Hand-over note after the visit to a builder of bagging lines for feed, fertiliser and salt

They sell about 60 lines a year and want a column palletizer, with a bag gripper and its own infeed conveyors, at the end of each line.

**Bags.** Up to 50 kg, in paper or woven plastic, dusty and leaking air. They are 600 to 750 mm long, up to 380 mm wide and 80 to 170 mm thick once level. They arrive lying down but lumpy, and must be level before they are stacked. The line hands them over at 770 mm above the floor.

**Work.** 250 bags an hour, two shifts a day. One pallet stands on each side of the infeed. Pallets are 150 mm high, and the stack ends 2.0 m above the floor. Bag centres lie 1.3 to 2.6 m from the column's axis.

**Site.** Indoor halls with 4.0 m of clear height, dust in the air, and floors up to 10 mm out of level. The whole machine, without its control cabinet, must stay under 1,800 kg.

**Supply.** 380 V three-phase, with 8.45 kW set aside for the palletizer's motors, and air at 5 to 7 bar. The cabinet stands apart and is not part of this job.

**Other tools.** They own tools that bolt on with six M10 screws on a 125 mm circle (the bolt circle of ISO 9409-1-125-6-M10) and centre on a 63 mm bore. These must fit in place of the bag gripper.

**Safety and service.** Drives within reach must be guarded to the distances in ISO 13857. Their own fitters look after the machines, so bearings and motors must be catalogue items.

## Design

## What the bag asks of the column

I allow 70 kg for the gripper, so the wrist carries 120 kg. With about 60 kg of forearm and 130 kg of carriage and upper arm, full reach loads the mast with (120 × 2.9 + 60 × 2.25 + 130 × 0.8) × 9.81 = 5.8 kN m. At 250 bags an hour a cycle may last 14.4 s. The slowest bag is one for the bottom layer, with about 3.1 m of lift travel.

## Reach, lift and grip

| Choice | Option | At the brief's limits | Result |
|---|---|---|---|
| Reach | Sliding beam | 1.3 m stroke; a long tail behind the column; level rails that collect dust | no |
| | Folding arm | two sealed rotary joints, free of gravity torque | chosen |
| Lift | Ball screw 40 × 40 | whips near 970 rpm over 2.3 m, so 0.65 m/s; its thread would need sealing from salt and dust | no |
| | Chain and counterweight | 0.715 m/s; bears dust, and the weight takes 1.7 kN off the motor | chosen |
| Grip | Suction | bags leak air and shed dust | no |
| | Side clamp | 491 / (2 × 0.3) = 818 N a side deforms the bag | no |
| | Fingers underneath | carry the weight directly, but need gaps in the conveyor | chosen |

Arms of 1,500 and 1,400 mm reach 2,900 mm. With the elbow at 135° they fold to 1,114 mm.

## A mast that hides its counterweight

The mast is a 400 × 400 × 8 mm tube. The 360 mm wide counterweight runs inside with 12 mm on each side. At full reach and height the tube's bending moves the wrist by under 1 mm. A 12 mm wall would add about 135 kg for a fraction of that.

Eighteen plates weigh 173 kg. Balancing the arm and half a bag, 285 kg, would take 30 plates, 750 mm high. With 2,100 mm of travel they would need more than the 2,840 mm tube.

Two size 35 rails carry four blocks, 300 mm apart. The arm's moment about them, some 4.9 kN m, puts about 8 kN on each block; the slew's ramp adds 1.8 kN m / (2 × 0.33 m) = 2.7 kN.

## Torque and force on each axis

| Axis | Needs | Has |
|---|---|---|
| Slew | 1,400 kg m² × 1.45 rad/s² = 2,030 N m | 15 × 35 × 86/23 × 0.9 = 1,767 N m; 2,700 peak |
| Lift | holding (310 − 173) × 9.81 = 1,344 N; ramp 483 × 4.3 = 2,077 N more | 3,300 N; 4,900 peak |
| Elbow | slew and elbow ramps together: (120 × 2.9 × 1.4 + 60 × 2.25 × 0.75) × 1.45 + 270 × 1.7 = 1,312 N m | 7.2 × 111 × 0.8 = 639 N m; 1,900 peak |
| Wrist | 10 kg m² × 10 rad/s² = 100 N m | 155 N m; 460 peak |
| Each jaw | (491 + 50 × 4.3 + 322) / 2 × 0.2 m = 103 N m, all load at the tips | 1,400 N × 0.098 m = 137 N m |

At slew peak the pinion takes 722 N m and 13.4 kN; its gearbox is rated for 840 N m and 14 kN. An eccentric sleeve sets the mesh. The elbow reducer's own bearings carry 2.1 kN m of tilt at rest and 3.0 kN m on the lift's ramp, which the supplier must confirm. The forearm is most stressed at its first hand hole: 1.55 kN m / 35,900 mm³ = 43 MPa, or 62 MPa on that ramp; fatigue at the hole and the welds has still to be worked out. Slew, lift and elbow have spring brakes.

## Fingers between the rollers

The pick-up rollers are 60 mm round at 103.2 mm pitch, which leaves 43 mm gaps. Seven 14 mm fingers a side swing up through them with 14.6 mm to spare. Closed, their tops lie 3 mm below the roller tops.

The tips dip as the jaws open. At the lower limit switch, 40 mm above the buffers, they still pass 58 mm over a 150 mm pallet, and the bag falls 128 mm. A press plate with 125 mm of stroke steadies the bag on the way.

## Levelling the bags

Sixteen 60 mm square rollers raise and drop the bag by 11 mm each quarter turn. Neighbours stand about 42° apart, so one rises as the next falls; the chains keep them so. Lifting a bag from a flat onto a corner asks 491 × 0.026 = 13 N m; the gearmotor gives 25.

## Materials and processes at 60 a year

Tooling would not pay, so almost everything is cut, folded, turned or welded.

| Pieces | Material | Process and what it asks |
|---|---|---|
| Pedestal, mast, arm, forearm | S235 | laser-cut and sawn, welded; seats milled afterwards, so they need spare thickness |
| Turntable | S235 | laser-cut; ring recess and drive bore milled in one clamping; no welds |
| Channels, legs, guards | S235 | laser-cut, folded; legs and frames welded |
| Slew pinion | 42CrMo4 | turned, hobbed, hardened, bores ground |
| Head shaft, jaw shafts, levers, chain anchors | C45 | turned, milled or laser-cut |
| Weight and press rods | hardened shaft steel | sawn, tapped |
| Gripper plates, tool flange | 6061 | laser-cut, sawn or turned |
| Swing arms | 7075 | laser-cut, bored |
| Fingers, rollers, press plate, side guides | 304 | bent, sawn or folded |

Motors, reducers, slewing ring, rails, bearings, chains, cylinders, valves and sensors are bought.

## Lines through a turning column

Cables and air rise through the slewing ring between two grips 1,223 mm apart. At 165° they twist by 135° a metre; the lines are ordered for 180°. Above, they follow a duct, a drag chain and the inside of the arm, with conduit loops over elbow and wrist.

## Building and servicing

1. Level and anchor the pedestal; fit ring, turntable and slew drive, and set the mesh in the open.
2. Lower the mast over the drive, plumb it on four jack screws, pour resin, bolt down.
3. Drop in the counterweight; fit head plate, shaft and lift drive.
4. Fit the arm, chain, reducers, forearm and gripper.
5. Build the conveyors, time the square rollers, close the guards, run the lines.

Hatches reach the slew motor, upper cable grip and counterweight anchor.

## Check against the brief

| Target | Verdict |
|---|---|
| 60 a year | met: no dedicated tooling |
| 50 kg | to be tested; the tilt on the elbow reducer is still to be confirmed |
| Bag size | missed until the side guides get longer rods, then to be tested: 420 mm between finger holders leaves a 380 mm bag 20 mm a side, so the side guides must centre it that well, but as drawn they end 521 mm apart and need longer rods to come in by over 50 mm a side; thickness 68 to 188 mm, with the photo-eyes lowered on their posts for bags under 90 mm. A 600 mm bag sits 100 mm off the gripper's axis, which the control must allow for |
| Level bags | to be tested |
| 250 an hour, two shifts | about 10.7 s for the bottom layer; to be tested |
| Bag centres 1.3 to 2.6 m, both sides | met: 1.11 to 2.90 m, slew ±165° |
| Stack from 150 mm to 2.0 m | met: between the limit switches, the lowest point of the opening fingers can be set from 208 to 2,228 mm above the floor |
| 4.0 m clear height | met: conduit peaks at about 3.45 m |
| 770 mm handover | met: square rollers stand 770 mm high on their flats, 781 mm on their corners |
| Floor 10 mm out | met: the pedestal's jack screws have 20 mm of travel, the conveyors' threaded feet 12 mm down and more up |
| 8.45 kW at 380 V | met: 2.3 + 3.1 + 1.5 + 0.75 + 2 × 0.4 |
| Air at 5 to 7 bar | met: at 5 bar the jaws give 137 N m for the 103 N m needed; the cylinders are rated for 10 bar |
| Under 1,800 kg | to be weighed: the pieces' volumes and catalogue weights add up to about 1,760 kg, only 2% under the limit |
| Other tools | met: six M10 on 125 mm, 63 mm pilot; a tool without an 8 mm hole for the clocking pin needs the pin driven out first |
| Dust | to be tested, also for rust from salt and fertiliser on the plain steel rails and chains |
| ISO 13857 | missed without a fence, as the lift chain runs open in front of the mast: before release, a fence with interlocked gates must be supplied round the arm's whole sweep, at the standard's distances, and the buyer asked whether it counts towards the 1,800 kg; conveyor guards to be tested with probes |
| Catalogue bearings and motors | met but for the slewing ring, a catalogue size ordered with tapped holes and centring diameters: the buyer must be asked whether that counts |

Weak spots that remain:

- At full load and reach the rail blocks are wearing parts; their life on two shifts a day, ramps included, must be worked out before release.
- Mesh and gearbox leave 1 mm of play each way at full reach.
- The lift has its whole stroke only when slewed clear of the conveyor.
- Opening fingers need room beside bags already laid, so they must open above them, and a 170 mm bag then falls 170 + 70 = 240 mm; the stacking pattern must be tried, and the jaws changed if bags burst or shift.

## Nothing yet catches the carriage

The carriage hangs on one chain with no fall catch, so nobody may stand under it. Before release it needs a catch that locks it to the mast when it drops too fast, whether the chain or the lift drive has failed; the jolt on mast and arm has to be worked out, and the catch must fit into the 40 kg or so left under the weight limit. The model still has neither this catch nor the fence round the arm's sweep.

design.py (build123d, millimetres) builds the pieces and their assembly, and ends with product, the parts list, where each made piece names the folder of its shop programs. Its other words: bodies: what moves as one, the first standing still; joins: how the copies of a body hold; joints: a tree, each at 0 in the pose drawn; stops: copies that meet at the end of a range; loops: pins that close a linkage; couples: gears, screws, belts and cables; cables: drawn only; order: each copy with the way it comes from, and how far; show: about six seconds of the product at work; stands: false if it is held, hung or bolted down; mounted: what a wall, door or bench holds; yearly: how many are made in a year; spec: the ratings, loads, sizes and flows of such a product; drives: what moves each axis; tools: tool points with their payload. Part 1 of 5:

FILE: design.py
"""Single-column bag palletizer: slewing mast, chain lift, folding arm, finger gripper and two infeed conveyors."""
import math
from collections import defaultdict
from contextlib import contextmanager
from types import SimpleNamespace as Sizes

from build123d import *


# ---------------------------------------------------------------- Axes
UPPER_ARM, FOREARM = 1500, 1400
SLEW_POSE, ELBOW_POSE = 18, -35
WRIST_POSE = -SLEW_POSE - ELBOW_POSE
SLEW_SWING, ELBOW_SWING = 165, 135  # each way
SLEW_TRIP, SLEW_END, ELBOW_END = 166, 167, 138  # where the limit switches open and the buffers meet
WRIST_RANGE = [-235, 125]  # a full turn that ends with the hose's gland under the forearm
LIFT_DOWN, LIFT_UP = 850, 1250
OVER_PALLET = 80  # slewed so far from the conveyor, the lift has its whole stroke

# ---------------------------------------------------------------- Standard parts and fits
PITCH = {4: 0.7, 5: 0.8, 6: 1, 8: 1.25, 10: 1.5, 12: 1.75, 16: 2, 18: 1, 23: 1, 40: 1.5}
CLEAR = {4: 4.5, 5: 5.5, 6: 6.6, 8: 9, 10: 11, 12: 13.5, 16: 17.5}  # ISO 273, medium
CAP_HEAD = {4: (7, 3), 5: (8.5, 4), 6: (10, 5), 8: (13, 6), 10: (16, 8), 12: (18, 10), 16: (24, 14)}  # ISO 4762: head, key
HEXAGON = {5: (8, 3.5, 4.7), 6: (10, 4, 5.2), 8: (13, 5.3, 6.8), 10: (16, 6.4, 8.4), 12: (18, 7.5, 10.8), 16: (24, 10, 14.8)}  # ISO 4017 and 4032: flats, head, nut
BUTTON = {5: (9.5, 2.75, 3), 6: (10.5, 3.3, 4), 8: (14, 4.4, 5)}  # ISO 7380: head, height, key
WASHER = {10: (20, 10.5, 2), 12: (24, 13, 2.5)}  # ISO 7089: outside, bore, thickness
KEY = {19: (6, 6, 3.5), 20: (6, 6, 3.5), 22: (6, 6, 3.5), 35: (10, 8, 5), 40: (12, 8, 5)}  # DIN 6885: width, height, seat
PLAY, LEAD_IN = 0.04, 0.5
DOWEL = Sizes(d=8, length=20, seat=7.98, shank=10, nose=7.97, land=2, flank=30, proud=9)  # a diamond pin beside each flange's pilot
GLAND = Sizes(thread=40, bore=29, body=48, height=30, conduit=36, ties=(88, 104))
GLAND_PLATE = Sizes(size=(130, 96, 5), screws=(114, 80), hand_hole=(100, 64))
MOTOR_PLUG = Sizes(thread=23, nose=8, d=27, length=32)
BUNDLE = 50  # all cables side by side
EARTH = Sizes(t=1.5, washer=(11, 6.4, 0.7), length=24, beside=130, channel_y=(-830, -540))

# ---------------------------------------------------------------- Pedestal and slew
FLOOR = Sizes(side=900, t=20, corner=10, opening=480, anchor=22, anchor_at=(405, 170), jack_at=(385, 285), jack=55)
SHELL = Sizes(d=660, t=10, height=205, window=(220, 70), window_z=75, windows=(150, 270), seam_at=-30, seam=0.2)
RIB = Sizes(t=12, height=200, long=155, short=110, toe=20)
TOP_RING = Sizes(d=670, bore=440, t=25, seat=570, faced=3, ear=(456, 180), tooling=610)
RING = Sizes(d=662, bore=458, race=560, high=80, step=10, outer_circle=626, inner_circle=494, bolts=20, hole=18, teeth=86, module=5, shift=0.5, tip=427, play=0.1, nipple_at=24)  # 013.30.560, JB/T 2300
PINION = Sizes(teeth=23, width=60, hub=70, root=2, length=75, bore=40, backlash=0.1, clamp=(65, 45))  # shifted like the ring, which keeps the plain centre distance
PLANETARY = Sizes(side=142, flange=15, body=136, length=210, pilot=130, circle=165, collar=75, shoulder=18, end=97, adapter=30, spigot=(120, 4), adapter_circle=84, sink=15, ratio=35)  # size 142
ECCENTRIC = Sizes(d=138, collar=144, collar_t=4, recess=144.5, length=30, throw=0.4, notch=(8, 5), notches=6)
TURNTABLE = Sizes(d=670, t=25, cable_way=90, faced=2, groove=(36, 5), pad=(150, 1), pad_corner=8, tooling=360, access=40, access_at=72, dog=(320, 415))
MAST_FOOT = Sizes(t=20, grout=3, ledge=(72, 184), rod_way=26, jack=25)
SLEW_STOP = Sizes(angle=80, radius=388, width=80, t=25, height=380, tenon=50, play=0.5, buffer=(50, 40), switch_at=362)
CORD_GRIP = Sizes(at=277, z=70, t=30, width=70, holes=90, base=6)
BUNDLE_STAND = Sizes(height=215, reach=220, width=110, t=5, angle=30)  # holds a cord grip on the slew axis, under the pinion's path
PEDESTAL_TOP = FLOOR.t + SHELL.height + TOP_RING.t
RING_Z = PEDESTAL_TOP - TOP_RING.faced
TABLE_Z = RING_Z + RING.high - TURNTABLE.faced
TABLE_TOP = TABLE_Z + TURNTABLE.t
MAST_Z = TABLE_TOP + MAST_FOOT.grout + MAST_FOOT.t
PINION_XY = RING.module * (RING.teeth - PINION.teeth) / 2 * math.cos(math.radians(45))

# ---------------------------------------------------------------- Mast and lift
MAST = Sizes(side=400, wall=8, corner=24, length=2840, notch=(80, 28), cable_way=60, cable_x=-115, cable_z=(190, 1300), plug=20, plug_y=-140, plug_z=(1555, 2293))
GUSSET = Sizes(t=10, height=260, low=160, wide=125, narrow=85, toe=15, narrow_toe=5, offset=165)
HEAD = Sizes(width=460, front=-240, back=230, flange=12, t=15, corner=10, screw_at=215, screw_apart=120, slot=70, slot_end=-25)
BUNDLE_LUG = Sizes(size=(147, 40, 8), y=100, z=1100)  # y and z place its cord grip behind the counterweight
HATCH = Sizes(d=220, cover=256, t=4, circle=240, y=45, z=(400, BUNDLE_LUG.z, 2670))  # to the slew motor, the upper cord grip and the counterweight's anchor
HAND_HOLE = Sizes(d=116, cover=150, t=4, circle=134, x=100, z=95)  # to the slew gearbox's screws
RAIL = Sizes(x=165, z=490, length=2720, width=34, height=29, pitch=80)  # HGR35
BLOCK = Sizes(width=70, length=112, height=55, body=80, holes=50, apart=300, sunk=2, seat_corner=8)  # HGH35CA
STRIP = Sizes(length=RAIL.length / 2, width=50, bar=20, t=15, beyond=3)  # two lengths under each rail, as the router's table takes half the mast at a time
SHELF = Sizes(width=190, front=-255, back=176, t=12, pad=25, shim=1, small=(170, 110), large=(185, 290))
DUCT = Sizes(width=120, depth=110, t=3, z=690, length=2350, way_z=1190)
BUFFER = Sizes(d=40, height=30, x=85, ledge=(240, 105, 12), lug=(50, 56, 12), lug_hole=11)
LIMIT = Sizes(d=18, length=90, gap=4, nut=(24, 4), x=228, y=-185, lug=(46, 40, 8), lug_y=-150, flag=(32, 80, 4), lead_y=-100, lead_z=1250, clip_hole=12, clips=range(1200, 2701, 500))
WORM = Sizes(x=-320, width=130, length=206, above=103, below=135, centres=90, flange=130, feet=(100, 140), foot=12, ratio=30)  # NMRV 090
HEAD_BEARING = Sizes(bore=35, height=47.6, length=167, holes=127, hole=17, screw=12, width=48, foot=18, housing=92, x=150)  # UCP207
HEAD_SHAFT = Sizes(d=35, middle=40, left=-392, right=178, key=56, gearbox_key=100, centre=4)
LIFT_CHAIN = Sizes(pitch=19.05, roller=11.9, pin=5.9, inside=12.6, plate=2.4, depth=16, rows=(-11.4, 11.4), teeth=34, front=88, rear=50, tail=4)  # ISO 606 12A-2
ANCHOR = Sizes(width=110, t=30, height=45, pin_z=66, nose=11, tongue=12, screw_x=40, screw_z=20)
WEIGHT = Sizes(width=360, depth=155, t=25, corner=10, notch=(100, 62), plates=18, rod=20, rod_x=150, tie_x=90, bush=25, stop=(30, 21, 160))
MAST_TOP = MAST_Z + MAST.length
HEAD_Z = MAST_TOP + HEAD.flange + HEAD.t
SHAFT_Z = HEAD_Z + HEAD_BEARING.height
SHELF_Z = SHAFT_Z - WORM.below - SHELF.shim - SHELF.pad - SHELF.t
CARRIAGE_BACK = -MAST.side / 2 - STRIP.t - BLOCK.height + BLOCK.sunk
LIFT_RADIUS = LIFT_CHAIN.pitch / 2 / math.sin(math.pi / LIFT_CHAIN.teeth)
SHAFT_Y = CARRIAGE_BACK + ANCHOR.t / 2 + LIFT_RADIUS
WEIGHT_Y = SHAFT_Y + LIFT_RADIUS

# ---------------------------------------------------------------- Carriage and arm
ARM_Z = 1750
CARRIAGE = Sizes(width=420, height=430, t=25, sight=30, sight_z=80, window=(48, 26), window_z=180, cable_at=(-45, 12), counterbore=15, sink=9)
TUNNEL = Sizes(length=110, width=68, depth=16, flange=20, t=2, screws=80, lanes=14)
ARM = Sizes(width=200, t=6, root=320, tip=150, gland_y=-1266, gland_x=(-40, 52), gusset=(90, 260), gusset_z=-35, plug=(820, -35))
DRAG = Sizes(pitch=70, width=70, height=40, x=-260, z=1773, down=9, bend=6, up=7, holes=30, seat=23)
DRAG_PLATE = Sizes(t=4, x=(-304, -200), z=(1583, 1800), flange=75, lug=(96, 60))
FORE = Sizes(width=120, t=5, hub=219, wall=8, hub_z=1534, plate=20, faced=2, root=(1539, 1639), tip=(1700, 1748), gland_y=(-330, -1150), cover=2, floor=10)
POST = Sizes(width=60, t=6, reach=70, z=(1700, 1918), y=-1245)
ELBOW_STOP = Sizes(d=30, z=1540, length=190, sleeve=(50, 45))
SERVO_130 = dict(flange=130, pilot=110, circle=145, screw=8, shaft=22, shaft_length=57)
SLEW_SERVO, LIFT_SERVO, ELBOW_SERVO = (Sizes(length=length, **SERVO_130) for length in (270, 285, 235))
WRIST_SERVO = Sizes(flange=80, pilot=70, circle=90, screw=6, shaft=19, shaft_length=35, length=120)
SERVO_FLANGE = 12
ELBOW = Sizes(drum=299, wall=8, face_z=1664, drum_z=1672, lid_z=1808, lid=20, lid_bore=90, adapter=180, adapter_t=28, servo=ELBOW_SERVO, sleeve=40, seal=55,
              case=244, pilot=206, case_circle=226, case_screw=10, case_screws=12, output=182, spigot=60, circle=140, screw=12, ratio=111)  # RV-110E
WRIST = Sizes(drum=219, wall=8, face_z=1608, drum_z=1616, lid_z=1735, lid=15, lid_bore=64, adapter=116, adapter_t=30, servo=WRIST_SERVO, sleeve=32, seal=47,
              case=190, pilot=160, case_circle=175, case_screw=8, case_screws=8, output=135, spigot=40, circle=90, screw=10, ratio=81)  # RV-40E
REDUCER = Sizes(flange_z=22, seat_z=42, top=68, seat=20, faced=2, spot=1, margin=4, register=3, spigot=5, seal=8, draw_bolt=(6, 20))
TOOL = Sizes(d=180, t=46, spigot=63, circle=125, counterbore=18, sink=16)  # the bolt circle of ISO 9409-1-125-6-M10, with a pilot of its own
CARRIAGE_FRONT = CARRIAGE_BACK - CARRIAGE.t
DRAG_Y = CARRIAGE_FRONT + DRAG.seat

# ---------------------------------------------------------------- Gripper
TOP_PLATE = Sizes(size=(220, 200), t=20, screws=(190, 160), spacer=30)
DECK = Sizes(size=(360, 514), t=12, notch=(90, 64), window=(130, 70), window_y=165, beam_screws=(-160, -70, 70, 160), bearer_screws=(-160, -45, 45, 160))
BEAM = Sizes(length=574, width=40, height=50, y=237)
BEARER = Sizes(t=15, y=42, height=45, trunnion=350, boss=24, pin=16, bush=20)
SILL = Sizes(width=124, length=510, t=15, window=(92, 26))
JAW = Sizes(x=225, swing=54, lever=110, hub=90, eye=30, pin=14, clevis=44, shaft=25, arm_y=267, t=20, arm_hub=76)
CLAMPING_SET = Sizes(d=50, screws=8)
JAW_BEARING = Sizes(bore=25, height=36.5, length=84, holes=56, width=38, foot=12, housing=70, thread=15, ring=(34, -14.3, 19.8))  # UCPA205
SWING_ARM = [(0, 0), (30, 22), (54, -10), (62, -34), (58, -250), (21, -264), (21, -128), (9, -72), (-20, -30)]
FINGER = Sizes(d=14, count=7, x=-3, top=-160, knee=-318, reach=197, bend=22)
HOLDER = Sizes(side=24, length=80, screws=50)
FINGER_BAR = Sizes(length=660, width=100, t=12, screws=(-30, 0, 30))  # set over by one hole, the fingers stand lower for bulky bags or higher for thin ones
PRESS = Sizes(size=(380, 340), t=3, rim=20, z=1280, stroke=125, rods=(300, 190), rod=20, cylinder_y=-140, spacer=(40, 30))
RAM = Sizes(bore=32, rod=16, guides=78, body=(112, 48), length=165, tail=40, ties=(96, 34), yoke=(110, 44, 12), screws=44)
BUSHING = Sizes(side=42, height=42, holes=31)
VALVES = Sizes(x=-70, holes=96, width=110, pitch=26, regulator=20)
BOX = Sizes(x=-8, size=(62, 40, 42), holes=48)
HOSE_EAR = Sizes(z=(1445, 1522), screws=30)
TOP_PLATE_Z = WRIST.face_z - TOOL.t - TOP_PLATE.t
DECK_Z = TOP_PLATE_Z - TOP_PLATE.spacer - DECK.t
JAW_Z = DECK_Z - BEAM.height - SILL.t - JAW_BEARING.height
PIN_X = JAW.x - JAW.lever * math.sin(math.radians(JAW.swing / 2))
PIN_Z = JAW_Z + JAW.lever * math.cos(math.radians(JAW.swing / 2))

# ---------------------------------------------------------------- Conveyors, along y from the gripper's axis
CHAIN = Sizes(pitch=15.875, roller=10.2, pin=5.1, inside=9.4, plate=2, depth=14, rows=(0,), teeth=13)  # ISO 606 10A
FLAT = Sizes(half=380, start=-2587, end=-715, first=-2544, pitch=7.5 * CHAIN.pitch, rollers=16, legs=(-2315, -1045), driven=11, guard=(-2588, -717), guard_top=125, brackets=(-2500, -1700, -860), top_screws=(3.5, 11.5), comb_flange=1)
PICK = Sizes(half=420, start=-714, end=695, first=-6.5 * 6.5 * CHAIN.pitch, pitch=6.5 * CHAIN.pitch, rollers=11, legs=(-595, 555), driven=9, guard=(-714, 696), guard_top=100, brackets=(-480, 60, 650), top_screws=(2.5, 9.5), comb_flange=-1)  # the top of its guard is narrow, so that the open fingers pass it
CHANNEL = Sizes(height=80, flange=40, t=4, z=630, holes=22)
ROLLER = Sizes(size=60, wall=2, corner=4, end=5, shaft=20, gap=5, drive_end=89, idle_end=40, flat=(24, 1))
ROLLER_BEARING = Sizes(bore=20, height=30.2, length=76, holes=52, width=38, foot=8, housing=60, thread=13, ring=(33, -17.1, 26.6))  # HCPA204
SPROCKET = Sizes(rows=(84, 57), hub=44, hub_z=(48, 80), tooth=8.7)
LEG = Sizes(z=88, sole=10, cap=(140, 8), cap_holes=110, rails=(205, 410), cover_z=(450, 570))
CROSS_RAIL = Sizes(width=80, height=43, wall=5, holes=116, hole_z=26, end=(150, 6))
FOOT = Sizes(length=150, width=80, t=8, heel=35, nip=22, anchor=14, anchor_at=(88, 22), boss=(34, 28), stem=160)
GUARD = Sizes(out=105, z=(640, 793), t=2, floor=60, end=83, slot=22, bracket=(36, 30, 3), bracket_z=665)
COMB = Sizes(out=8, flange=28, screw=17, slot=36)
COVER = Sizes(length=430, depth=122, z=(362, 644), y=-105, floor=60, shaft_slot=26, window=(60, 160))
TRAY = Sizes(length=278, x=(-260, CHANNEL.flange), skirt=35, t=4, z=412, brace=30, brace_angle=25, take_up=60)
GEARMOTOR = Sizes(y=-175, height=90, face=15, feet=(110, 140), feet_at=115, foot=14, shaft=66, key=28)
GUIDE = Sizes(height=104, flange=30, lip=20, t=2, length=1760, start=-2558, z=860, x=322, toe_in=2, posts=(2.5, 12.5), plate=(100, 96, 6), screws=(70, 40), slot=60, rod=(20, 150), sight=70)
SENSOR_TAB = Sizes(size=(30, 100, 3), x=-383)
STAND = Sizes(d=16, length=205, pad=(28, 44, 8))
CROSS_CLAMP = Sizes(side=30, length=64, apart=22)
EYE = Sizes(y=310, z=668, out=190, post=(20, 325), top=890, hood=(50, 55, 2))
STOP = Sizes(y=400, width=620, z=(815, 965), lip=25, t=3, bar=(560, 100, 6), screws=60, cheek=5, cheek_top=915)
SOCKET_Y = -450
BED_Z = CHANNEL.z + CHANNEL.height
ROLLER_Z = BED_Z + ROLLER_BEARING.height
CHAIN_RADIUS = CHAIN.pitch / 2 / math.sin(math.pi / CHAIN.teeth)
TOOTH = 360 / CHAIN.teeth

X, Y, Z = Vector(1, 0, 0), Vector(0, 1, 0), Vector(0, 0, 1)
ALONG_X, ALONG_Y = Plane.YZ, Plane.ZX  # sketch coordinates (y, z) and (z, x)
CENTRE = [(0, 0)]


# ================================================================ Features
def disc(d, z0, z1, at=CENTRE, plane=Plane.XY, mode=Mode.ADD):
    with BuildSketch(plane.offset(z0)) as section:
        with Locations(*at):
            Circle(d / 2)
    extrude(section.sketch, z1 - z0, dir=plane.z_dir, mode=mode)


def bore(d, z0, z1, at=CENTRE, plane=Plane.XY):
    disc(d, z0, z1, at, plane, Mode.SUBTRACT)


def slab(w, h, z0, z1, at=CENTRE, plane=Plane.XY, r=0, mode=Mode.ADD):
    with BuildSketch(plane.offset(z0)) as section:
        with Locations(*at):
            RectangleRounded(w, h, r) if r else Rectangle(w, h)
    extrude(section.sketch, z1 - z0, dir=plane.z_dir, mode=mode)


def pocket(w, h, z0, z1, at=CENTRE, plane=Plane.XY, r=0):
    slab(w, h, z0, z1, at, plane, r, Mode.SUBTRACT)


def prism(corners, z0, z1, plane=Plane.XY, mode=Mode.ADD):
    with BuildSketch(plane.offset(z0)) as section:
        Polygon(*corners, align=None)
    extrude(section.sketch, z1 - z0, dir=plane.z_dir, mode=mode)


def hexagon(flats, z0, z1, mode=Mode.ADD):
    prism(circle_of(flats / math.cos(math.pi / 6), 6), z0, z1, mode=mode)


def turned(profile):
    """Revolves (diameter, z) corners about z."""
    with BuildSketch(Plane.XZ) as section:
        Polygon(*[(d / 2, z) for d, z in profile], align=None)
    revolve(section.sketch, Axis.Z)


def folded(middle_line, t, length):
    """Sheet bent along a middle line, inside radius t, from z = 0 to length."""
    with BuildSketch() as section:
        with BuildLine():
            FilletPolyline(*middle_line, radius=1.5 * t)
        trace(line_width=t)
    extrude(section.sketch, length, dir=Z)


def keyway(shaft, z0, z1, corner=0):
    """DIN 6885 hub keyway toward +x."""
    pocket(keyway_depth(shaft), KEY[shaft][0], z0, z1, [(keyway_depth(shaft) / 2, 0)], r=corner)


def keyway_depth(shaft):
    return shaft / 2 + KEY[shaft][1] - KEY[shaft][2] + 0.3


def key_seat(shaft, z, length, mode=Mode.SUBTRACT):
    """DIN 6885 seat toward +x; added, it is the key that a bought shaft comes with."""
    width, height, seat = KEY[shaft]
    with BuildSketch(ALONG_X.offset(shaft / 2 - seat)) as section:
        with Locations((0, z)):
            SlotOverall(length, width, rotation=90)
    extrude(section.sketch, height, dir=X, mode=mode)


def polar(r, angle):
    return r * math.cos(math.radians(angle)), r * math.sin(math.radians(angle))


def circle_of(d, count, start=0):
    return [polar(d / 2, start + 360 * k / count) for k in range(count)]


def four(w, h, x=0, y=0):
    return [(x + i * w / 2, y + j * h / 2) for i in (-1, 1) for j in (-1, 1)]


def pair(w, x=0, y=0):
    return [(x - w / 2, y), (x + w / 2, y)]


def slots(travel, width, z0, z1, at=CENTRE, plane=Plane.XY, rotation=0):
    with BuildSketch(plane.offset(z0)) as section:
        with Locations(*at):
            SlotCenterToCenter(travel, width, rotation)
    extrude(section.sketch, z1 - z0, dir=plane.z_dir, mode=Mode.SUBTRACT)


def ring_groove(inner, outer, z0, z1):
    with BuildSketch(Plane.XY.offset(z0)) as section:
        Circle(outer / 2)
        Circle(inner / 2, mode=Mode.SUBTRACT)
    extrude(section.sketch, z1 - z0, dir=Z, mode=Mode.SUBTRACT)


def involute_wheel(teeth, inner, outer, thinning=0):
    """Section of 20 degree involute teeth of the slewing ring's module and profile shift, one centred on +x."""
    pitch, thickness = RING.module * teeth / 2, RING.module * (math.pi / 2 + 2 * RING.shift * math.tan(math.radians(20))) - thinning
    base = pitch * math.cos(math.radians(20))
    roll = lambda r: math.tan(math.acos(min(base / r, 1))) - math.acos(min(base / r, 1))
    half = lambda r: math.degrees(thickness / (2 * pitch) + roll(pitch) - roll(r))
    radii = [inner + (outer - inner) * (k / 4) ** 1.5 for k in range(5)]
    with BuildLine() as tooth:
        for side in (-1, 1):
            flank = [polar(r, side * half(r)) for r in radii]
            ThreePointArc(*flank[:3])
            ThreePointArc(*flank[2:])
        Line(polar(outer, -half(outer)), polar(outer, half(outer)))
        Line(polar(inner, half(inner)), polar(inner, 360 / teeth - half(inner)))
    with BuildSketch() as section:
        make_face([edge.rotate(Axis.Z, 360 * k / teeth) for k in range(teeth) for edge in tooth.edges()])
    return section.sketch


# ================================================================ Shapes that several pieces share
def gusset(width, height, t, toe=GUSSET.toe):
    with BuildPart() as part:
        prism([(0, 0), (width, 0), (width, toe), (toe, height), (0, height)], 0, t)
    return part.part


def tube(d, inside, length):
    with BuildPart() as part:
        disc(d, 0, length)
        bore(inside, 0, length)
    return part.part


def rod(d, length, tapped=False):
    with BuildPart() as part:
        disc(d, 0, length)
        if tapped:
            bore(8, 0, 24)
    return part.part


def plate(w, h, t, hole=0, at=CENTRE, r=0):
    with BuildPart() as part:
        slab(w, h, 0, t, r=r)
        if hole:
            bore(hole, 0, t, at)
    return part.part


def l_line(height, reach, t):
    """Middle line of an angle whose back rises on x = 0 and whose top reaches to +x."""
    return [(t / 2, 0), (t / 2, height - t / 2), (reach, height - t / 2)]


# ================================================================ Pedestal
CONNECTOR_AT = (SHELL.d / 2 + 60, SHELL.seam_at + SHELL.windows[0])
CONNECTOR_SCREWS = [(Rot(0, 0, CONNECTOR_AT[1]) * Pos(CONNECTOR_AT[0], y)).position for y in (-70, 70)]
GRIP_SCREWS = [(Rot(0, 0, CONNECTOR_AT[1]) * Pos(CORD_GRIP.at, y)).position for y, _ in pair(CORD_GRIP.holes)]
STOP_PLANE = Plane.XY.rotated((0, 0, SLEW_STOP.angle))
STOP_FACE = SLEW_STOP.t / 2 + SLEW_STOP.buffer[1]
SLEW_SWITCHES = [(Rot(0, 0, SLEW_STOP.angle + side * (SLEW_END - SLEW_TRIP)) * Pos(SLEW_STOP.switch_at, side * STOP_FACE)).position for side in (-1, 1)]
FLOOR_JACKS = [p for x, y in (FLOOR.jack_at, FLOOR.jack_at[::-1]) for p in four(2 * x, 2 * y)]
FLOOR_EARTH = Rot(0, 0, CONNECTOR_AT[1]) * Pos(CONNECTOR_AT[0], EARTH.beside, FLOOR.t) * Rot(0, 0, -90)
INNER_BOLTS = circle_of(RING.inner_circle, RING.bolts, SLEW_POSE + 45)
PEDESTAL_TOOLING = circle_of(TOP_RING.tooling, 4)  # studs through ring and floor plate hold the welded pedestal on the router
OUTER_BOLTS = circle_of(RING.outer_circle, RING.bolts, 180 / RING.bolts)


def make_floor_plate():
    far, near = FLOOR.anchor_at
    with BuildPart() as part:
        slab(FLOOR.side, FLOOR.side, 0, FLOOR.t, r=FLOOR.corner)
        bore(FLOOR.anchor, 0, FLOOR.t, four(2 * far, 2 * far) + four(2 * far, near))
        bore(16, 0, FLOOR.t, FLOOR_JACKS)
        bore(CLEAR[8], 0, FLOOR.t, PEDESTAL_TOOLING)
        bore(FLOOR.opening, 0, FLOOR.t)
        pocket(SLEW_STOP.tenon + SLEW_STOP.play, SLEW_STOP.t + SLEW_STOP.play, 0, FLOOR.t, [(SLEW_STOP.radius, 0)], STOP_PLANE)
        bore(6, 0, FLOOR.t, CONNECTOR_SCREWS + GRIP_SCREWS + [tuple(FLOOR_EARTH.position)[:2]])
    return part.part


def make_pedestal_shell():
    with BuildPart() as part:
        with BuildSketch(Plane.XZ):
            with Locations((SHELL.d / 2 - SHELL.t / 2, SHELL.height / 2)):
                Rectangle(SHELL.t, SHELL.height)
        revolve(axis=Axis.Z, revolution_arc=360 - SHELL.seam)
        arc = math.degrees(SHELL.window[0] / (SHELL.d / 2 - SHELL.t / 2))
        for middle in SHELL.windows:  # the rear window takes the cables
            with BuildSketch(Plane.XZ.rotated((0, 0, middle - arc / 2))):
                with Locations((SHELL.d / 2, SHELL.window_z)):
                    Rectangle(3 * SHELL.t, SHELL.window[1])
            revolve(axis=Axis.Z, revolution_arc=arc, mode=Mode.SUBTRACT)
    return part.part


def make_pedestal_ring():
    """The slewing ring's seat and spigot are milled on the welded pedestal. The ear holds the stop post and the limit switches."""
    t, (reach, width) = TOP_RING.t, TOP_RING.ear
    with BuildPart() as part:
        disc(TOP_RING.d, 0, t)
        slab(reach, width, 0, t, [(reach / 2, 0)], STOP_PLANE, r=20)
        bore(TOP_RING.bore, 0, t)
        ring_groove(RING.bore - RING.play, TOP_RING.seat, t - TOP_RING.faced, t)
        bore(16, 0, t, INNER_BOLTS)
        bore(CLEAR[8], 0, t, PEDESTAL_TOOLING)
        pocket(SLEW_STOP.width + SLEW_STOP.play, SLEW_STOP.t + SLEW_STOP.play, 0, t, [(SLEW_STOP.radius, 0)], STOP_PLANE)
        bore(8, SLEW_STOP.radius, reach, [(0, t / 2)], ALONG_X.rotated((0, 0, SLEW_STOP.angle)))
        bore(LIMIT.d, 0, t, SLEW_SWITCHES)
    return part.part


def make_stop_post():
    """Its buffers take 100 J. A runaway at full speed, 1040 J, bends it 21 mm at 45 kN; it then pulls out and is replaced."""
    s = SLEW_STOP
    with BuildPart() as part:
        slab(s.width, s.height - FLOOR.t, 0, s.t, [(0, (s.height + FLOOR.t) / 2)])
        slab(s.tenon, FLOOR.t, 0, s.t, [(0, FLOOR.t / 2 + 2)])
        bore(8, 0, s.t, [(0, TABLE_TOP)])
    return part.part


def make_long_rib():
    return gusset(RIB.long, RIB.height, RIB.t, RIB.toe)


def make_short_rib():
    return gusset(RIB.short, RIB.height, RIB.t, RIB.toe)


BUNDLE_STAND_LINE = l_line(BUNDLE_STAND.height, BUNDLE_STAND.reach, BUNDLE_STAND.t)


def make_bundle_stand():
    """Its foot reaches in from the floor plate, and its upright carries the grip at which the bundle starts to twist."""
    s = BUNDLE_STAND
    with BuildPart() as part:
        folded(BUNDLE_STAND_LINE, s.t, s.width)
        bore(6, 0, s.t, [p[::-1] for p in pair(CORD_GRIP.holes, s.width / 2, CORD_GRIP.t / 2)], ALONG_X)
    return part.part


# ================================================================ Mast
DRIVE_SEAT = Vector(PINION_XY, PINION_XY) + Vector(polar(ECCENTRIC.throw, 135))
PLANETARY_SCREWS = [DRIVE_SEAT + Vector(p) for p in circle_of(PLANETARY.circle, 4, 45)]
RING_ACCESS = polar(RING.inner_circle / 2, TURNTABLE.access_at)
TURNTABLE_TOOLING = circle_of(TURNTABLE.tooling, 4)  # hold the plate on the router
MAST_JACKS = circle_of(RING.outer_circle, 4, 720 / RING.bolts)
HATCH_SCREWS = circle_of(HATCH.circle, 6, 30)
HAND_HOLE_SCREWS = circle_of(HAND_HOLE.circle, 4, 45)
WEIGHT_RODS = pair(2 * WEIGHT.rod_x, y=WEIGHT_Y)
RAIL_HOLES, STRIP_HOLES = ([((k + 0.5) * RAIL.pitch - length / 2, 0) for k in range(round(length / RAIL.pitch))] for length in (RAIL.length, STRIP.length))
HEAD_SCREWS = four(2 * HEAD.screw_at, 2 * HEAD.screw_apart) + pair(2 * HEAD.screw_apart, y=HEAD.screw_at) + pair(HEAD.screw_apart, y=-HEAD.screw_at)
HEAD_BEARING_SCREWS = four(2 * HEAD_BEARING.x, HEAD_BEARING.holes, y=SHAFT_Y)
WORM_SCREWS = four(*WORM.feet, WORM.x, SHAFT_Y)
LIMIT_Z = (ARM_Z - LIFT_DOWN, ARM_Z + LIFT_UP)
BUNDLE_LUG_Y = MAST.side / 2 - MAST.wall - BUNDLE_LUG.size[0] / 2


def slewing_flange(t, rod_hole):
    """Rim, stop dog and holes that the turntable, the grout and the mast's foot share."""
    face = [(Rot(0, 0, SLEW_END - 180) * Pos(r, STOP_FACE)).position for r in TURNTABLE.dog]
    disc(TURNTABLE.d, 0, t)
    prism([(p.X, p.Y) for p in face] + [(p.X, -p.Y) for p in face[::-1]], 0, t, STOP_PLANE.rotated((0, 0, 180)))
    bore(CLEAR[16], 0, t, OUTER_BOLTS)
    bore(TURNTABLE.access, 0, t, [RING_ACCESS])  # a socket reaches the inner ring's bolts in turn
    bore(rod_hole, 0, t, WEIGHT_RODS)


def make_turntable():
    """Nothing is welded to it. Its recess centres it on the outer ring, and the groove clears the inner ring's bolts."""
    t, (groove, deep), (pad, spot_depth) = TURNTABLE.t, TURNTABLE.groove, TURNTABLE.pad
    with BuildPart() as part:
        slewing_flange(t, MAST_FOOT.rod_way)
        ring_groove(RING.inner_circle, RING.d + RING.play, 0, TURNTABLE.faced)
        ring_groove(RING.inner_circle - groove, RING.inner_circle + groove, 0, deep)
        bore(TURNTABLE.cable_way, 0, t)
        bore(CLEAR[8], 0, t, TURNTABLE_TOOLING)
        pocket(pad, pad, t - spot_depth, t, [DRIVE_SEAT], r=TURNTABLE.pad_corner)
        bore(ECCENTRIC.d, 0, t, [DRIVE_SEAT])
        bore(ECCENTRIC.recess, t - spot_depth - ECCENTRIC.collar_t, t, [DRIVE_SEAT])
        bore(10, 0, t, PLANETARY_SCREWS)
    return part.part


def mast_foot(t, rod_hole):
    """Open over the slew drive; two ledges carry the counterweight's rods."""
    inside, (ledge_x, ledge_y), r = MAST.side - 2 * MAST.wall, MAST_FOOT.ledge, MAST.corner - MAST.wall
    with BuildPart() as part:
        slewing_flange(t, rod_hole)
        pocket(inside - 2 * ledge_x, inside, 0, t, r=r)
        pocket(inside, inside - ledge_y, 0, t, [(0, ledge_y / 2)], r=r)
        bore(12, 0, t, MAST_JACKS)
    return part.part


def make_mast_foot():
    return mast_foot(MAST_FOOT.t, CLEAR[8])  # no machine faces the end of the mast: it is set plumb on four jack screws and grouted


ECCENTRIC_SEAT = ECCENTRIC.d - 2 * PLAY
ECCENTRIC_PROFILE = [(ECCENTRIC_SEAT - 2 * LEAD_IN, -ECCENTRIC.length), (ECCENTRIC_SEAT, LEAD_IN - ECCENTRIC.length), (ECCENTRIC_SEAT, -ECCENTRIC.collar_t),
                     (ECCENTRIC.collar, -ECCENTRIC.collar_t), (ECCENTRIC.collar, 0)]


def make_eccentric_sleeve():
    """Turned by a hook spanner, it moves the pinion into mesh; the gearbox's flange then clamps its collar."""
    e = ECCENTRIC
    with BuildPart() as part:
        turned([(0, -e.length), *ECCENTRIC_PROFILE, (0, 0)])
        bore(PLANETARY.pilot, -e.length, 0, [(e.throw, 0)])
        with BuildSketch(Plane.XY.offset(-e.length)):
            with PolarLocations(e.d / 2, e.notches):
                Rectangle(2 * e.notch[0], e.notch[0])
        extrude(amount=e.notch[1], mode=Mode.SUBTRACT)
    return part.part


def make_weight_stop():
    """Stands round a guide rod, and keeps a slack counterweight off the cables."""
    return tube(*WEIGHT.stop)


def make_switch_lug():
    return plate(*LIMIT.lug, LIMIT.d, [(LIMIT.x - MAST.side / 2 - LIMIT.lug[0] / 2, 0)])


def make_bundle_lug():
    """Stands in from the mast's back wall, and carries the grip at which the bundle's twist ends; its screws face a hatch."""
    return plate(*BUNDLE_LUG.size, 6, pair(CORD_GRIP.holes, BUNDLE_LUG.y - BUNDLE_LUG_Y))


def make_mast_tube():
    half, inside = MAST.side / 2, MAST.side / 2 - MAST.wall
    with BuildPart() as part:
        slab(MAST.side, MAST.side, 0, MAST.length, r=MAST.corner)
        pocket(2 * inside, 2 * inside, 0, MAST.length, r=MAST.corner - MAST.wall)
        bore(MAST.notch[0], -half, -inside, [(MAST.length - MAST.notch[1], 0)], ALONG_Y)  # room for the sprocket
        bore(MAST.cable_way, inside, half, [(z, MAST.cable_x) for z in MAST.cable_z], ALONG_Y)
        bore(MAST.plug, -half, -inside, [(MAST.plug_y, z) for z in MAST.plug_z], ALONG_X)  # plugged
        bore(4, inside, half, [(LIMIT.lead_y - LIMIT.clip_hole, z - MAST_Z) for z in LIMIT.clips], ALONG_X)
        bore(MAST.plug, inside, half, [(BUNDLE_LUG.y, LIMIT.lead_z)], ALONG_X)
        bore(HATCH.d, inside, half, [(HATCH.y, z) for z in HATCH.z], ALONG_X)
        bore(6, inside, half, [(HATCH.y + u, z + v) for z in HATCH.z for u, v in HATCH_SCREWS], ALONG_X)
        bore(HAND_HOLE.d, inside, half, [(HAND_HOLE.z, HAND_HOLE.x)], ALONG_Y)
        bore(6, inside, half, [(HAND_HOLE.z + u, HAND_HOLE.x + v) for u, v in HAND_HOLE_SCREWS], ALONG_Y)
    return part.part


def round_cover(hatch, screws):
    with BuildPart() as part:
        disc(hatch.cover, 0, hatch.t)
        bore(CLEAR[6], 0, hatch.t, screws)
    return part.part


def make_hatch_cover():
    return round_cover(HATCH, HATCH_SCREWS)


def make_hand_hole_cover():
    return round_cover(HAND_HOLE, HAND_HOLE_SCREWS)


def make_wide_gusset():
    return gusset(GUSSET.wide, GUSSET.height, GUSSET.t)


def make_narrow_gusset():
    return gusset(GUSSET.narrow, GUSSET.height, GUSSET.t, GUSSET.narrow_toe)


def make_low_gusset():
    """The front pair stays under the drag chain's loop when the carriage is on its lower buffers."""
    return gusset(GUSSET.narrow, GUSSET.low, GUSSET.t, GUSSET.narrow_toe)


def make_rail_strip():
    """Its seat and the shoulder that the rail lies against, toward +y, are milled on the welded mast."""
    with BuildPart() as part:
        slab(STRIP.length, STRIP.width, 0, STRIP.bar, [(0, (STRIP.width - RAIL.width) / 2 - STRIP.beyond)])
        pocket(STRIP.length, STRIP.width, STRIP.t, STRIP.bar, [(0, (RAIL.width - STRIP.width) / 2)])
        bore(8, 0, STRIP.t, STRIP_HOLES)
    return part.part


def head_outline(t):
    slab(HEAD.width, HEAD.back - HEAD.front, 0, t, [(0, (HEAD.back + HEAD.front) / 2)], r=HEAD.corner)
    pocket(HEAD.slot, 2 * (HEAD.slot_end - HEAD.front), 0, t, [(0, HEAD.front)], r=HEAD.corner)


def make_head_flange():
    inside = MAST.side - 2 * MAST.wall
    with BuildPart() as part:
        head_outline(HEAD.flange)
        pocket(inside, inside, 0, HEAD.flange, r=MAST.corner - MAST.wall)
        pocket(BLOCK.width + 10, 2 * (-HEAD.front - MAST.side / 2 - STRIP.t - 3), 0, HEAD.flange, pair(2 * RAIL.x, y=HEAD.front), r=6)  # the blocks slide on here
        bore(10, 0, HEAD.flange, HEAD_SCREWS)
    return part.part


def make_head_plate():
    with BuildPart() as part:
        head_outline(HEAD.t)
        bore(CLEAR[10], 0, HEAD.t, HEAD_SCREWS)
        bore(WEIGHT.rod + 0.5, 0, HEAD.t, WEIGHT_RODS)  # the rods' ends are free to slide
        bore(CLEAR[16], 0, HEAD.t, pair(2 * WEIGHT.tie_x, y=WEIGHT_Y))  # for a chain change the weight hangs here on rods coupled to its studs
        bore(HEAD_BEARING.screw, 0, HEAD.t, HEAD_BEARING_SCREWS)
    return part.part


def make_drive_shelf():
    with BuildPart() as part:
        slab(SHELF.width, SHELF.back - SHELF.front, 0, SHELF.t, [(-MAST.side / 2 - SHELF.width / 2 - WORM.x, (SHELF.back + SHELF.front) / 2 - SHAFT_Y)])
        bore(CLEAR[12], 0, SHELF.t, four(*WORM.feet))
    return part.part


def make_gearbox_pad():
    return plate(WORM.width, WORM.length - 20, SHELF.pad, CLEAR[12], four(*WORM.feet), r=5)


def make_gearbox_shim():
    """Chosen at assembly, so that the gearbox lines up with the head shaft."""
    return plate(WORM.width, WORM.length - 20, SHELF.shim, CLEAR[12], four(*WORM.feet), r=5)


def make_small_shelf_gusset():
    return gusset(*SHELF.small, GUSSET.t)


def make_large_shelf_gusset():
    return gusset(*SHELF.large, GUSSET.t)


def u_line(width, depth, t):
    """Middle line of a U whose back lies on x = 0 and whose legs point to +x."""
    return [(depth, t / 2 - width / 2), (t / 2, t / 2 - width / 2), (t / 2, width / 2 - t / 2), (depth, width / 2 - t / 2)]


DUCT_LINE = u_line(DUCT.width, DUCT.depth, DUCT.t)


def make_cable_duct():
    with BuildPart() as part:
        folded(DUCT_LINE, DUCT.t, DUCT.length)
        bore(MAST.cable_way, -DUCT.width / 2, 0, [(DUCT.way_z, DUCT.depth / 2)], ALONG_Y)
    return part.part


def make_buffer_ledge():
    return plate(*BUFFER.ledge, 8, pair(2 * BUFFER.x, y=MAST.side / 2 + BUFFER.ledge[1] / 2 + CARRIAGE_BACK - CARRIAGE.t / 2))


def make_buffer_lug():
    return plate(*BUFFER.lug, 8, [(0, BUFFER.lug_hole)])


DRAG_LUG_LINE = l_line(DRAG_PLATE.lug[0], DRAG_PLATE.lug[1], DRAG_PLATE.t)
DRAG_LUG_X = -MAST.side / 2 - DRAG_PLATE.lug[0]


def make_drag_chain_lug():
    with BuildPart() as part:
        folded(DRAG_LUG_LINE, DRAG_PLATE.t, DRAG_PLATE.lug[1])
        bore(CLEAR[6], 0, DRAG_PLATE.t, pair(DRAG.holes, DRAG.x - DRAG_LUG_X, DRAG_PLATE.lug[1] / 2), ALONG_X)
    return part.part


def make_slew_pinion():
    middle = RING.module * (PINION.teeth / 2 + RING.shift)
    with BuildPart() as part:
        extrude(involute_wheel(PINION.teeth, middle - 1.25 * RING.module, middle + RING.module, PINION.backlash), PINION.width, dir=Z)
        fillet([e for e in part.edges().filter_by(Axis.Z) if math.hypot(e.center().X, e.center().Y) < middle - RING.module], 0.3 * RING.module)
        disc(PINION.hub, PINION.width, PINION.length)
        fillet([e for e in part.edges().filter_by(GeomType.CIRCLE) if e.is_closed and e.center().Z < PINION.length - 1], PINION.root)
        bore(PINION.bore, 0, PINION.length)
        bore(PINION.clamp[0], 0, PINION.clamp[1] + PINION.root)
        fillet([e for e in part.edges(Select.LAST).filter_by(GeomType.CIRCLE) if e.radius > PINION.bore / 2 + 1 and e.center().Z > 1], PINION.root)
    return part.part


def shaft_profile(end, middle, left, shoulder, right):
    """A shaft that is thicker between two shoulders at -shoulder and shoulder, with lead-ins."""
    end, middle, c = end - PLAY, middle - PLAY, LEAD_IN
    return [(0, left), (end - 2 * c, left), (end, left + c), (end, -shoulder), (middle - 2 * c, -shoulder), (middle, c - shoulder),
            (middle, shoulder - c), (middle - 2 * c, shoulder), (end, shoulder), (end, right - c), (end - 2 * c, right), (0, right)]


HEAD_SHAFT_PROFILE = shaft_profile(HEAD_SHAFT.d, HEAD_SHAFT.middle, HEAD_SHAFT.left, HEAD_BEARING.x - HEAD_BEARING.width / 2 - 0.2, HEAD_SHAFT.right)
HEAD_SHAFT_KEYS = [(HEAD_SHAFT.middle, 0, HEAD_SHAFT.key), (HEAD_SHAFT.d, WORM.x, HEAD_SHAFT.gearbox_key)]


def make_head_shaft():
    deep, mouth = HEAD_SHAFT.centre, 2 * HEAD_SHAFT.centre * math.tan(math.radians(30))
    with BuildPart() as part:
        turned([(0, HEAD_SHAFT.left + deep), (mouth, HEAD_SHAFT.left), *HEAD_SHAFT_PROFILE[1:-1], (mouth, HEAD_SHAFT.right), (0, HEAD_SHAFT.right - deep)])
        for seat in HEAD_SHAFT_KEYS:
            key_seat(*seat)
    return part.part


def make_chain_anchor():
    """Two tongues take the place of the chain's last inner links."""
    rise = ANCHOR.pin_z + ANCHOR.nose
    with BuildPart() as part:
        slab(ANCHOR.width, ANCHOR.height, 0, ANCHOR.t, [(0, ANCHOR.height / 2)])
        slab(ANCHOR.tongue, rise, 0, ANCHOR.t, [(x, rise / 2) for x in LIFT_CHAIN.rows])
        fillet([e for e in part.edges().filter_by(Axis.Z) if e.center().Y < rise - 1], 4.5)
        bore(LIFT_CHAIN.pin + 0.1, -ANCHOR.width / 2, ANCHOR.width / 2, [(ANCHOR.pin_z, ANCHOR.t / 2)], ALONG_X)
        bore(12, 0, ANCHOR.t, pair(2 * ANCHOR.screw_x, y=ANCHOR.screw_z))
    return part.part


def make_weight_plate():
    """The notch in its back edge passes the bundle that rises from the slew axis."""
    wide, deep = WEIGHT.notch
    with BuildPart() as part:
        slab(WEIGHT.width, WEIGHT.depth, 0, WEIGHT.t)
        slots(2 * deep - wide, wide, 0, WEIGHT.t, [(0, WEIGHT.depth / 2)], rotation=90)
        edges = part.edges().filter_by(Axis.Z).group_by(Axis.Y)
        fillet(edges[0] + edges[-1], WEIGHT.corner)
        bore(WEIGHT.bush, 0, WEIGHT.t, pair(2 * WEIGHT.rod_x))
        bore(CLEAR[16], 0, WEIGHT.t, pair(2 * WEIGHT.tie_x))
    return part.part


def make_weight_hanger():
    return plate(ANCHOR.width + 10, ANCHOR.height + 20, HEAD.t, CLEAR[12], pair(2 * ANCHOR.screw_x, y=ANCHOR.screw_z + 10 - ANCHOR.height / 2))


# ================================================================ Carriage and arm
BLOCK_SCREWS = [p for x, z in four(2 * RAIL.x, BLOCK.apart) for p in four(BLOCK.holes, BLOCK.holes, x, z)]
SIGHT_HOLES = four(2 * RAIL.x, 2 * CARRIAGE.sight_z)
BLOCK_SEAT = (BLOCK.width + 30, BLOCK.body + 50)
BLOCK_SEATS = four(2 * RAIL.x - BLOCK.width + BLOCK_SEAT[0] - 1, BLOCK.apart + 30, 0.5)  # the right-hand blocks lie against their shoulders, the others stand 1 off
TUNNEL_AT = (TUNNEL.length - CARRIAGE.width) / 2, CARRIAGE.cable_at[1]
TUNNEL_SCREWS = four(TUNNEL.screws, TUNNEL.width + TUNNEL.flange + 4, *TUNNEL_AT)
ANCHOR_Z = SHAFT_Z - LIFT_CHAIN.front * LIFT_CHAIN.pitch - ANCHOR.pin_z
WEIGHT_ANCHOR_Z = SHAFT_Z - LIFT_CHAIN.rear * LIFT_CHAIN.pitch - ANCHOR.pin_z
DRAG_END_Z = DRAG.z - (DRAG.down - DRAG.up) * DRAG.pitch
DRAG_FIXED_Y = DRAG_Y + DRAG.pitch / math.sin(math.pi / 2 / DRAG.bend)


def meets_drum(drum, beam):
    """How far from a drum's axis the side plates of a box beam end."""
    return math.sqrt((drum / 2) ** 2 - (beam.width / 2 - beam.t) ** 2)


ARM_RUN = UPPER_ARM + CARRIAGE_FRONT - meets_drum(ELBOW.drum, ARM)

ARM_SLOPE = math.atan2((ARM.root - ARM.tip) / 2, ARM_RUN)
FORE_START = meets_drum(FORE.hub, FORE)
FORE_RUN = FOREARM - 2 * FORE_START
FORE_SLOPES = [math.atan2(tip - root, FORE_RUN) for root, tip in zip(FORE.root, FORE.tip)]
ELBOW_STOP_AT = (ARM.width + ELBOW_STOP.sleeve[0]) / 2 / math.sin(math.radians(ELBOW_END))
ARM_GLAND_AT = (CARRIAGE_FRONT - ARM.gland_y) / math.cos(ARM_SLOPE)
FORE_GLANDS_AT = [(-y - FORE_START) / math.cos(FORE_SLOPES[1]) for y in FORE.gland_y]
HUB_PLATE_Z = ELBOW.face_z + FORE.faced - FORE.plate


def make_carriage_plate():
    t = CARRIAGE.t
    with BuildPart() as part:
        slab(CARRIAGE.width, CARRIAGE.height, 0, t, r=3)
        pocket(*CARRIAGE.window, 0, t, [(0, CARRIAGE.window_z)], r=3)
        pocket(*BLOCK_SEAT, 0, BLOCK.sunk, BLOCK_SEATS, r=BLOCK.seat_corner)  # milled on the welded arm
        bore(TURNTABLE.cable_way, 0, t, [CARRIAGE.cable_at])
        bore(6, 0, 16, TUNNEL_SCREWS)
        bore(CARRIAGE.sight, 0, t, SIGHT_HOLES)
        bore(CLEAR[8], 0, t, BLOCK_SCREWS)
        bore(CARRIAGE.counterbore, t - CARRIAGE.sink, t, BLOCK_SCREWS)
        bore(CLEAR[12], 0, t, pair(2 * ANCHOR.screw_x, y=ANCHOR_Z + ANCHOR.screw_z - ARM_Z))
    return part.part


def make_arm_side():
    with BuildPart() as part:
        prism([(0, -ARM.root / 2), (ARM_RUN, -ARM.tip / 2), (ARM_RUN, ARM.tip / 2), (0, ARM.root / 2)], 0, ARM.t)
        bore(MAST.plug, 0, ARM.t, [ARM.plug])
    return part.part


def chord(beam, run, slope, drums, lean=1, pin_at=None):
    """Top or bottom plate of a box beam, from its outer face at z = 0, coped round drums (diameter, distance from the root).
    lean: 1 if its inner face lies nearer the root than its outer face, else -1."""
    stretch, gap = 1 / math.cos(slope), beam.t * math.tan(slope)
    slab(run * stretch - gap, beam.width - 2 * beam.t, 0, beam.t, [((run * stretch + gap) / 2, 0)])
    for d, at in drums:
        bore(d / stretch, 0, beam.t, [(at * stretch + lean * gap / 2 - math.copysign(d * stretch - d / stretch + gap + PLAY, at) / 2, 0)])
    if pin_at:
        bore(ELBOW_STOP.d * stretch + gap, 0, beam.t, [(pin_at * stretch + lean * gap / 2, 0)])


def hand_hole(beam, x, y=0):
    pocket(*GLAND_PLATE.hand_hole, 0, beam.t, [(x, y)], r=25)
    bore(5, 0, beam.t, four(*GLAND_PLATE.screws, x, y))


def make_gland_plate():
    """Shuts a hand hole, through which the leads are drawn with their plugs on."""
    with BuildPart() as part:
        add(plate(*GLAND_PLATE.size, CLEAR[5], four(*GLAND_PLATE.screws), r=6))
        bore(GLAND.thread, 0, GLAND_PLATE.size[2])
    return part.part


ARM_DRUMS = [(ELBOW.drum, UPPER_ARM + CARRIAGE_FRONT)]


def make_arm_top():
    with BuildPart() as part:
        chord(ARM, ARM_RUN, ARM_SLOPE, ARM_DRUMS)
        hand_hole(ARM, ARM_GLAND_AT, -ARM.gland_x[0])
        bore(GLAND.thread, 0, ARM.t, [(ARM_GLAND_AT, -ARM.gland_x[1])])  # the elbow motor's own gland
    return part.part


def make_arm_bottom():
    with BuildPart() as part:
        chord(ARM, ARM_RUN, ARM_SLOPE, ARM_DRUMS)
    return part.part


def make_arm_gusset():
    return gusset(*ARM.gusset, GUSSET.t)


DRAG_BRACKET_LINE = l_line(DRAG_PLATE.x[1] - DRAG_PLATE.x[0], DRAG_PLATE.flange, DRAG_PLATE.t)


def make_drag_chain_bracket():
    height, width = DRAG_PLATE.z[1] - DRAG_PLATE.z[0], DRAG_PLATE.x[1] - DRAG_PLATE.x[0]
    with BuildPart() as part:
        folded(DRAG_BRACKET_LINE, DRAG_PLATE.t, height)
        prism([(height / 2, DRAG_PLATE.flange), (0, DRAG_PLATE.flange), (0, DRAG_PLATE.flange / 3)], width / 2, width, ALONG_Y, Mode.SUBTRACT)
        bore(CLEAR[6], 0, DRAG_PLATE.t, pair(DRAG.holes, DRAG_PLATE.x[1] - DRAG.x, DRAG_END_Z + DRAG.pitch / 2 - DRAG_PLATE.z[0]), ALONG_X)
    return part.part


FLAG_Y = CARRIAGE_BACK - 15
FLAG_LINE = l_line(LIMIT.y - LIMIT.gap - FLAG_Y, LIMIT.flag[0], LIMIT.flag[2])


def make_limit_flag():
    with BuildPart() as part:
        folded(FLAG_LINE, LIMIT.flag[2], LIMIT.flag[1])
    return part.part


TUNNEL_SIDE = [(TUNNEL.t / 2, TUNNEL.width / 2 + TUNNEL.flange), (TUNNEL.t / 2, (TUNNEL.width - TUNNEL.t) / 2), (TUNNEL.depth - TUNNEL.t / 2, (TUNNEL.width - TUNNEL.t) / 2)]
TUNNEL_LINE = [(x, -y) for x, y in TUNNEL_SIDE] + TUNNEL_SIDE[::-1]


def make_cable_tunnel():
    """Holds the arm's lines side by side on the back of the carriage, and passes 8 over the rail."""
    with BuildPart() as part:
        folded(TUNNEL_LINE, TUNNEL.t, TUNNEL.length)
        bore(CLEAR[6], 0, TUNNEL.t, [(y - TUNNEL_AT[1], x + CARRIAGE.width / 2) for x, y in TUNNEL_SCREWS], ALONG_X)
    return part.part


def register(joint):
    """Diameter and depth of the bore that locates the seat in its drum."""
    return joint.drum - 2 * joint.wall + REDUCER.register, joint.face_z + REDUCER.seat_z - REDUCER.faced + REDUCER.seat - joint.drum_z


def drum(joint):
    d, depth = register(joint)
    with BuildPart() as part:
        add(tube(joint.drum, joint.drum - 2 * joint.wall, joint.lid_z - joint.drum_z))
        bore(d, 0, depth)
    return part.part


def grease_ports(joint):
    """To fill and vent. They lie over four of the seat's holes, so that long screws through both hold the welded arm on the router."""
    return circle_of(joint.case_circle, 4, 360 / joint.case_screws)


def reducer_seat(joint):
    with BuildPart() as part:
        disc(register(joint)[0] - 0.2, 0, REDUCER.seat)
        bore(joint.pilot, 0, REDUCER.seat)
        bore(joint.case + REDUCER.margin, 0, REDUCER.faced)  # faced and bored in line with the lid on the welded arm
        bore(joint.case_screw, 0, REDUCER.seat, circle_of(joint.case_circle, joint.case_screws))
    return part.part


def drum_lid(joint):
    with BuildPart() as part:
        disc(joint.drum, 0, joint.lid)
        bore(joint.lid_bore, 0, joint.lid)
        bore(joint.adapter + REDUCER.margin, joint.lid - REDUCER.spot, joint.lid)  # faced on the welded arm
        bore(8, 0, joint.lid, grease_ports(joint))
        bore(joint.servo.screw, 0, joint.lid, circle_of(joint.servo.circle, 4, 45))
    return part.part


def adapter_profile(joint):
    """Spigot for the lid below; recess for the motor's pilot and seat for the shaft seal above."""
    spigot, top, c = joint.lid_bore - 1.25 * PLAY, joint.adapter_t, LEAD_IN
    return [(joint.sleeve + 3, -REDUCER.spigot), (spigot - 2 * c, -REDUCER.spigot), (spigot, c - REDUCER.spigot), (spigot, 0), (joint.adapter, 0),
            (joint.adapter, top - 2 * c), (joint.adapter - 4 * c, top), (joint.servo.pilot + 2 * c, top), (joint.servo.pilot, top - c),
            (joint.servo.pilot, top - 6), (joint.seal + 2 * c, top - 6), (joint.seal, top - 6 - c), (joint.seal, 4), (joint.sleeve + 3, 4)]


def motor_adapter(joint):
    with BuildPart() as part:
        turned(adapter_profile(joint))
        bore(CLEAR[joint.servo.screw], 0, joint.adapter_t, circle_of(joint.servo.circle, 4, 45))
    return part.part


def make_elbow_drum():
    return drum(ELBOW)


def make_elbow_seat():
    return reducer_seat(ELBOW)


def make_elbow_lid():
    return drum_lid(ELBOW)


def make_elbow_adapter():
    return motor_adapter(ELBOW)


def make_wrist_drum():
    return drum(WRIST)


def make_wrist_seat():
    return reducer_seat(WRIST)


def make_wrist_lid():
    return drum_lid(WRIST)


def make_wrist_adapter():
    return motor_adapter(WRIST)


HUB_COVER_SCREWS = circle_of(FORE.hub - FORE.wall, 3, 90)


def make_forearm_hub():
    with BuildPart() as part:
        add(tube(FORE.hub, FORE.hub - 2 * FORE.wall, HUB_PLATE_Z - FORE.hub_z))
        bore(4, 0, 14, HUB_COVER_SCREWS)
    return part.part


def make_hub_plate():
    with BuildPart() as part:
        disc(FORE.hub, 0, FORE.plate)
        bore(ELBOW.spigot, 0, FORE.plate)
        bore(ELBOW.output + REDUCER.margin, FORE.plate - FORE.faced, FORE.plate)  # faced on the welded forearm
        bore(CLEAR[ELBOW.screw], 0, FORE.plate, circle_of(ELBOW.circle, 6))
        bore(DOWEL.seat, 0, FORE.plate, [(0, ELBOW.circle / 2)])
    return part.part


def make_hub_floor():
    """Takes the thrust of the forearm's bottom plate; the elbow's screws go in through it."""
    with BuildPart() as part:
        disc(FORE.hub - 2 * FORE.wall - 0.2, 0, FORE.floor)
        bore(CAP_HEAD[ELBOW.screw][0] + 4, 0, FORE.floor, circle_of(ELBOW.circle, 6))
    return part.part


def make_hub_cover():
    with BuildPart() as part:
        disc(FORE.hub + 3, 0, FORE.cover)
        bore(CLEAR[4], 0, FORE.cover, HUB_COVER_SCREWS)
    return part.part


def make_forearm_side():
    low = FORE.root[0]
    with BuildPart() as part:
        prism([(0, 0), (FORE_RUN, FORE.tip[0] - low), (FORE_RUN, FORE.tip[1] - low), (0, FORE.root[1] - low)], 0, FORE.t)
    return part.part


FORE_DRUMS = [(FORE.hub, -FORE_START), (WRIST.drum, FOREARM - FORE_START)]


def make_forearm_top():
    with BuildPart() as part:
        chord(FORE, FORE_RUN, FORE_SLOPES[1], FORE_DRUMS, -1, ELBOW_STOP_AT - FORE_START)
        for at in FORE_GLANDS_AT:
            hand_hole(FORE, at)
    return part.part


def make_forearm_bottom():
    with BuildPart() as part:
        chord(FORE, FORE_RUN, FORE_SLOPES[0], FORE_DRUMS, 1, ELBOW_STOP_AT - FORE_START)
    return part.part


def make_elbow_stop_pin():
    """Stands through the forearm; its sleeve meets either side of the upper arm."""
    return rod(ELBOW_STOP.d, ELBOW_STOP.length)


HOSE_POST_LINE = l_line(POST.z[1] - POST.z[0], POST.reach, POST.t)
HOSE_EAR_LINE = l_line(HOSE_EAR.z[1] - HOSE_EAR.z[0], POST.reach, POST.t)
GLAND_OUT = POST.reach - POST.width / 2


def gland_angle(line):
    folded(line, POST.t, POST.width)
    bore(GLAND.thread, 0, line[1][1] + POST.t, [(POST.width / 2, GLAND_OUT)], ALONG_Y)


def make_hose_post():
    with BuildPart() as part:
        gland_angle(HOSE_POST_LINE)
    return part.part
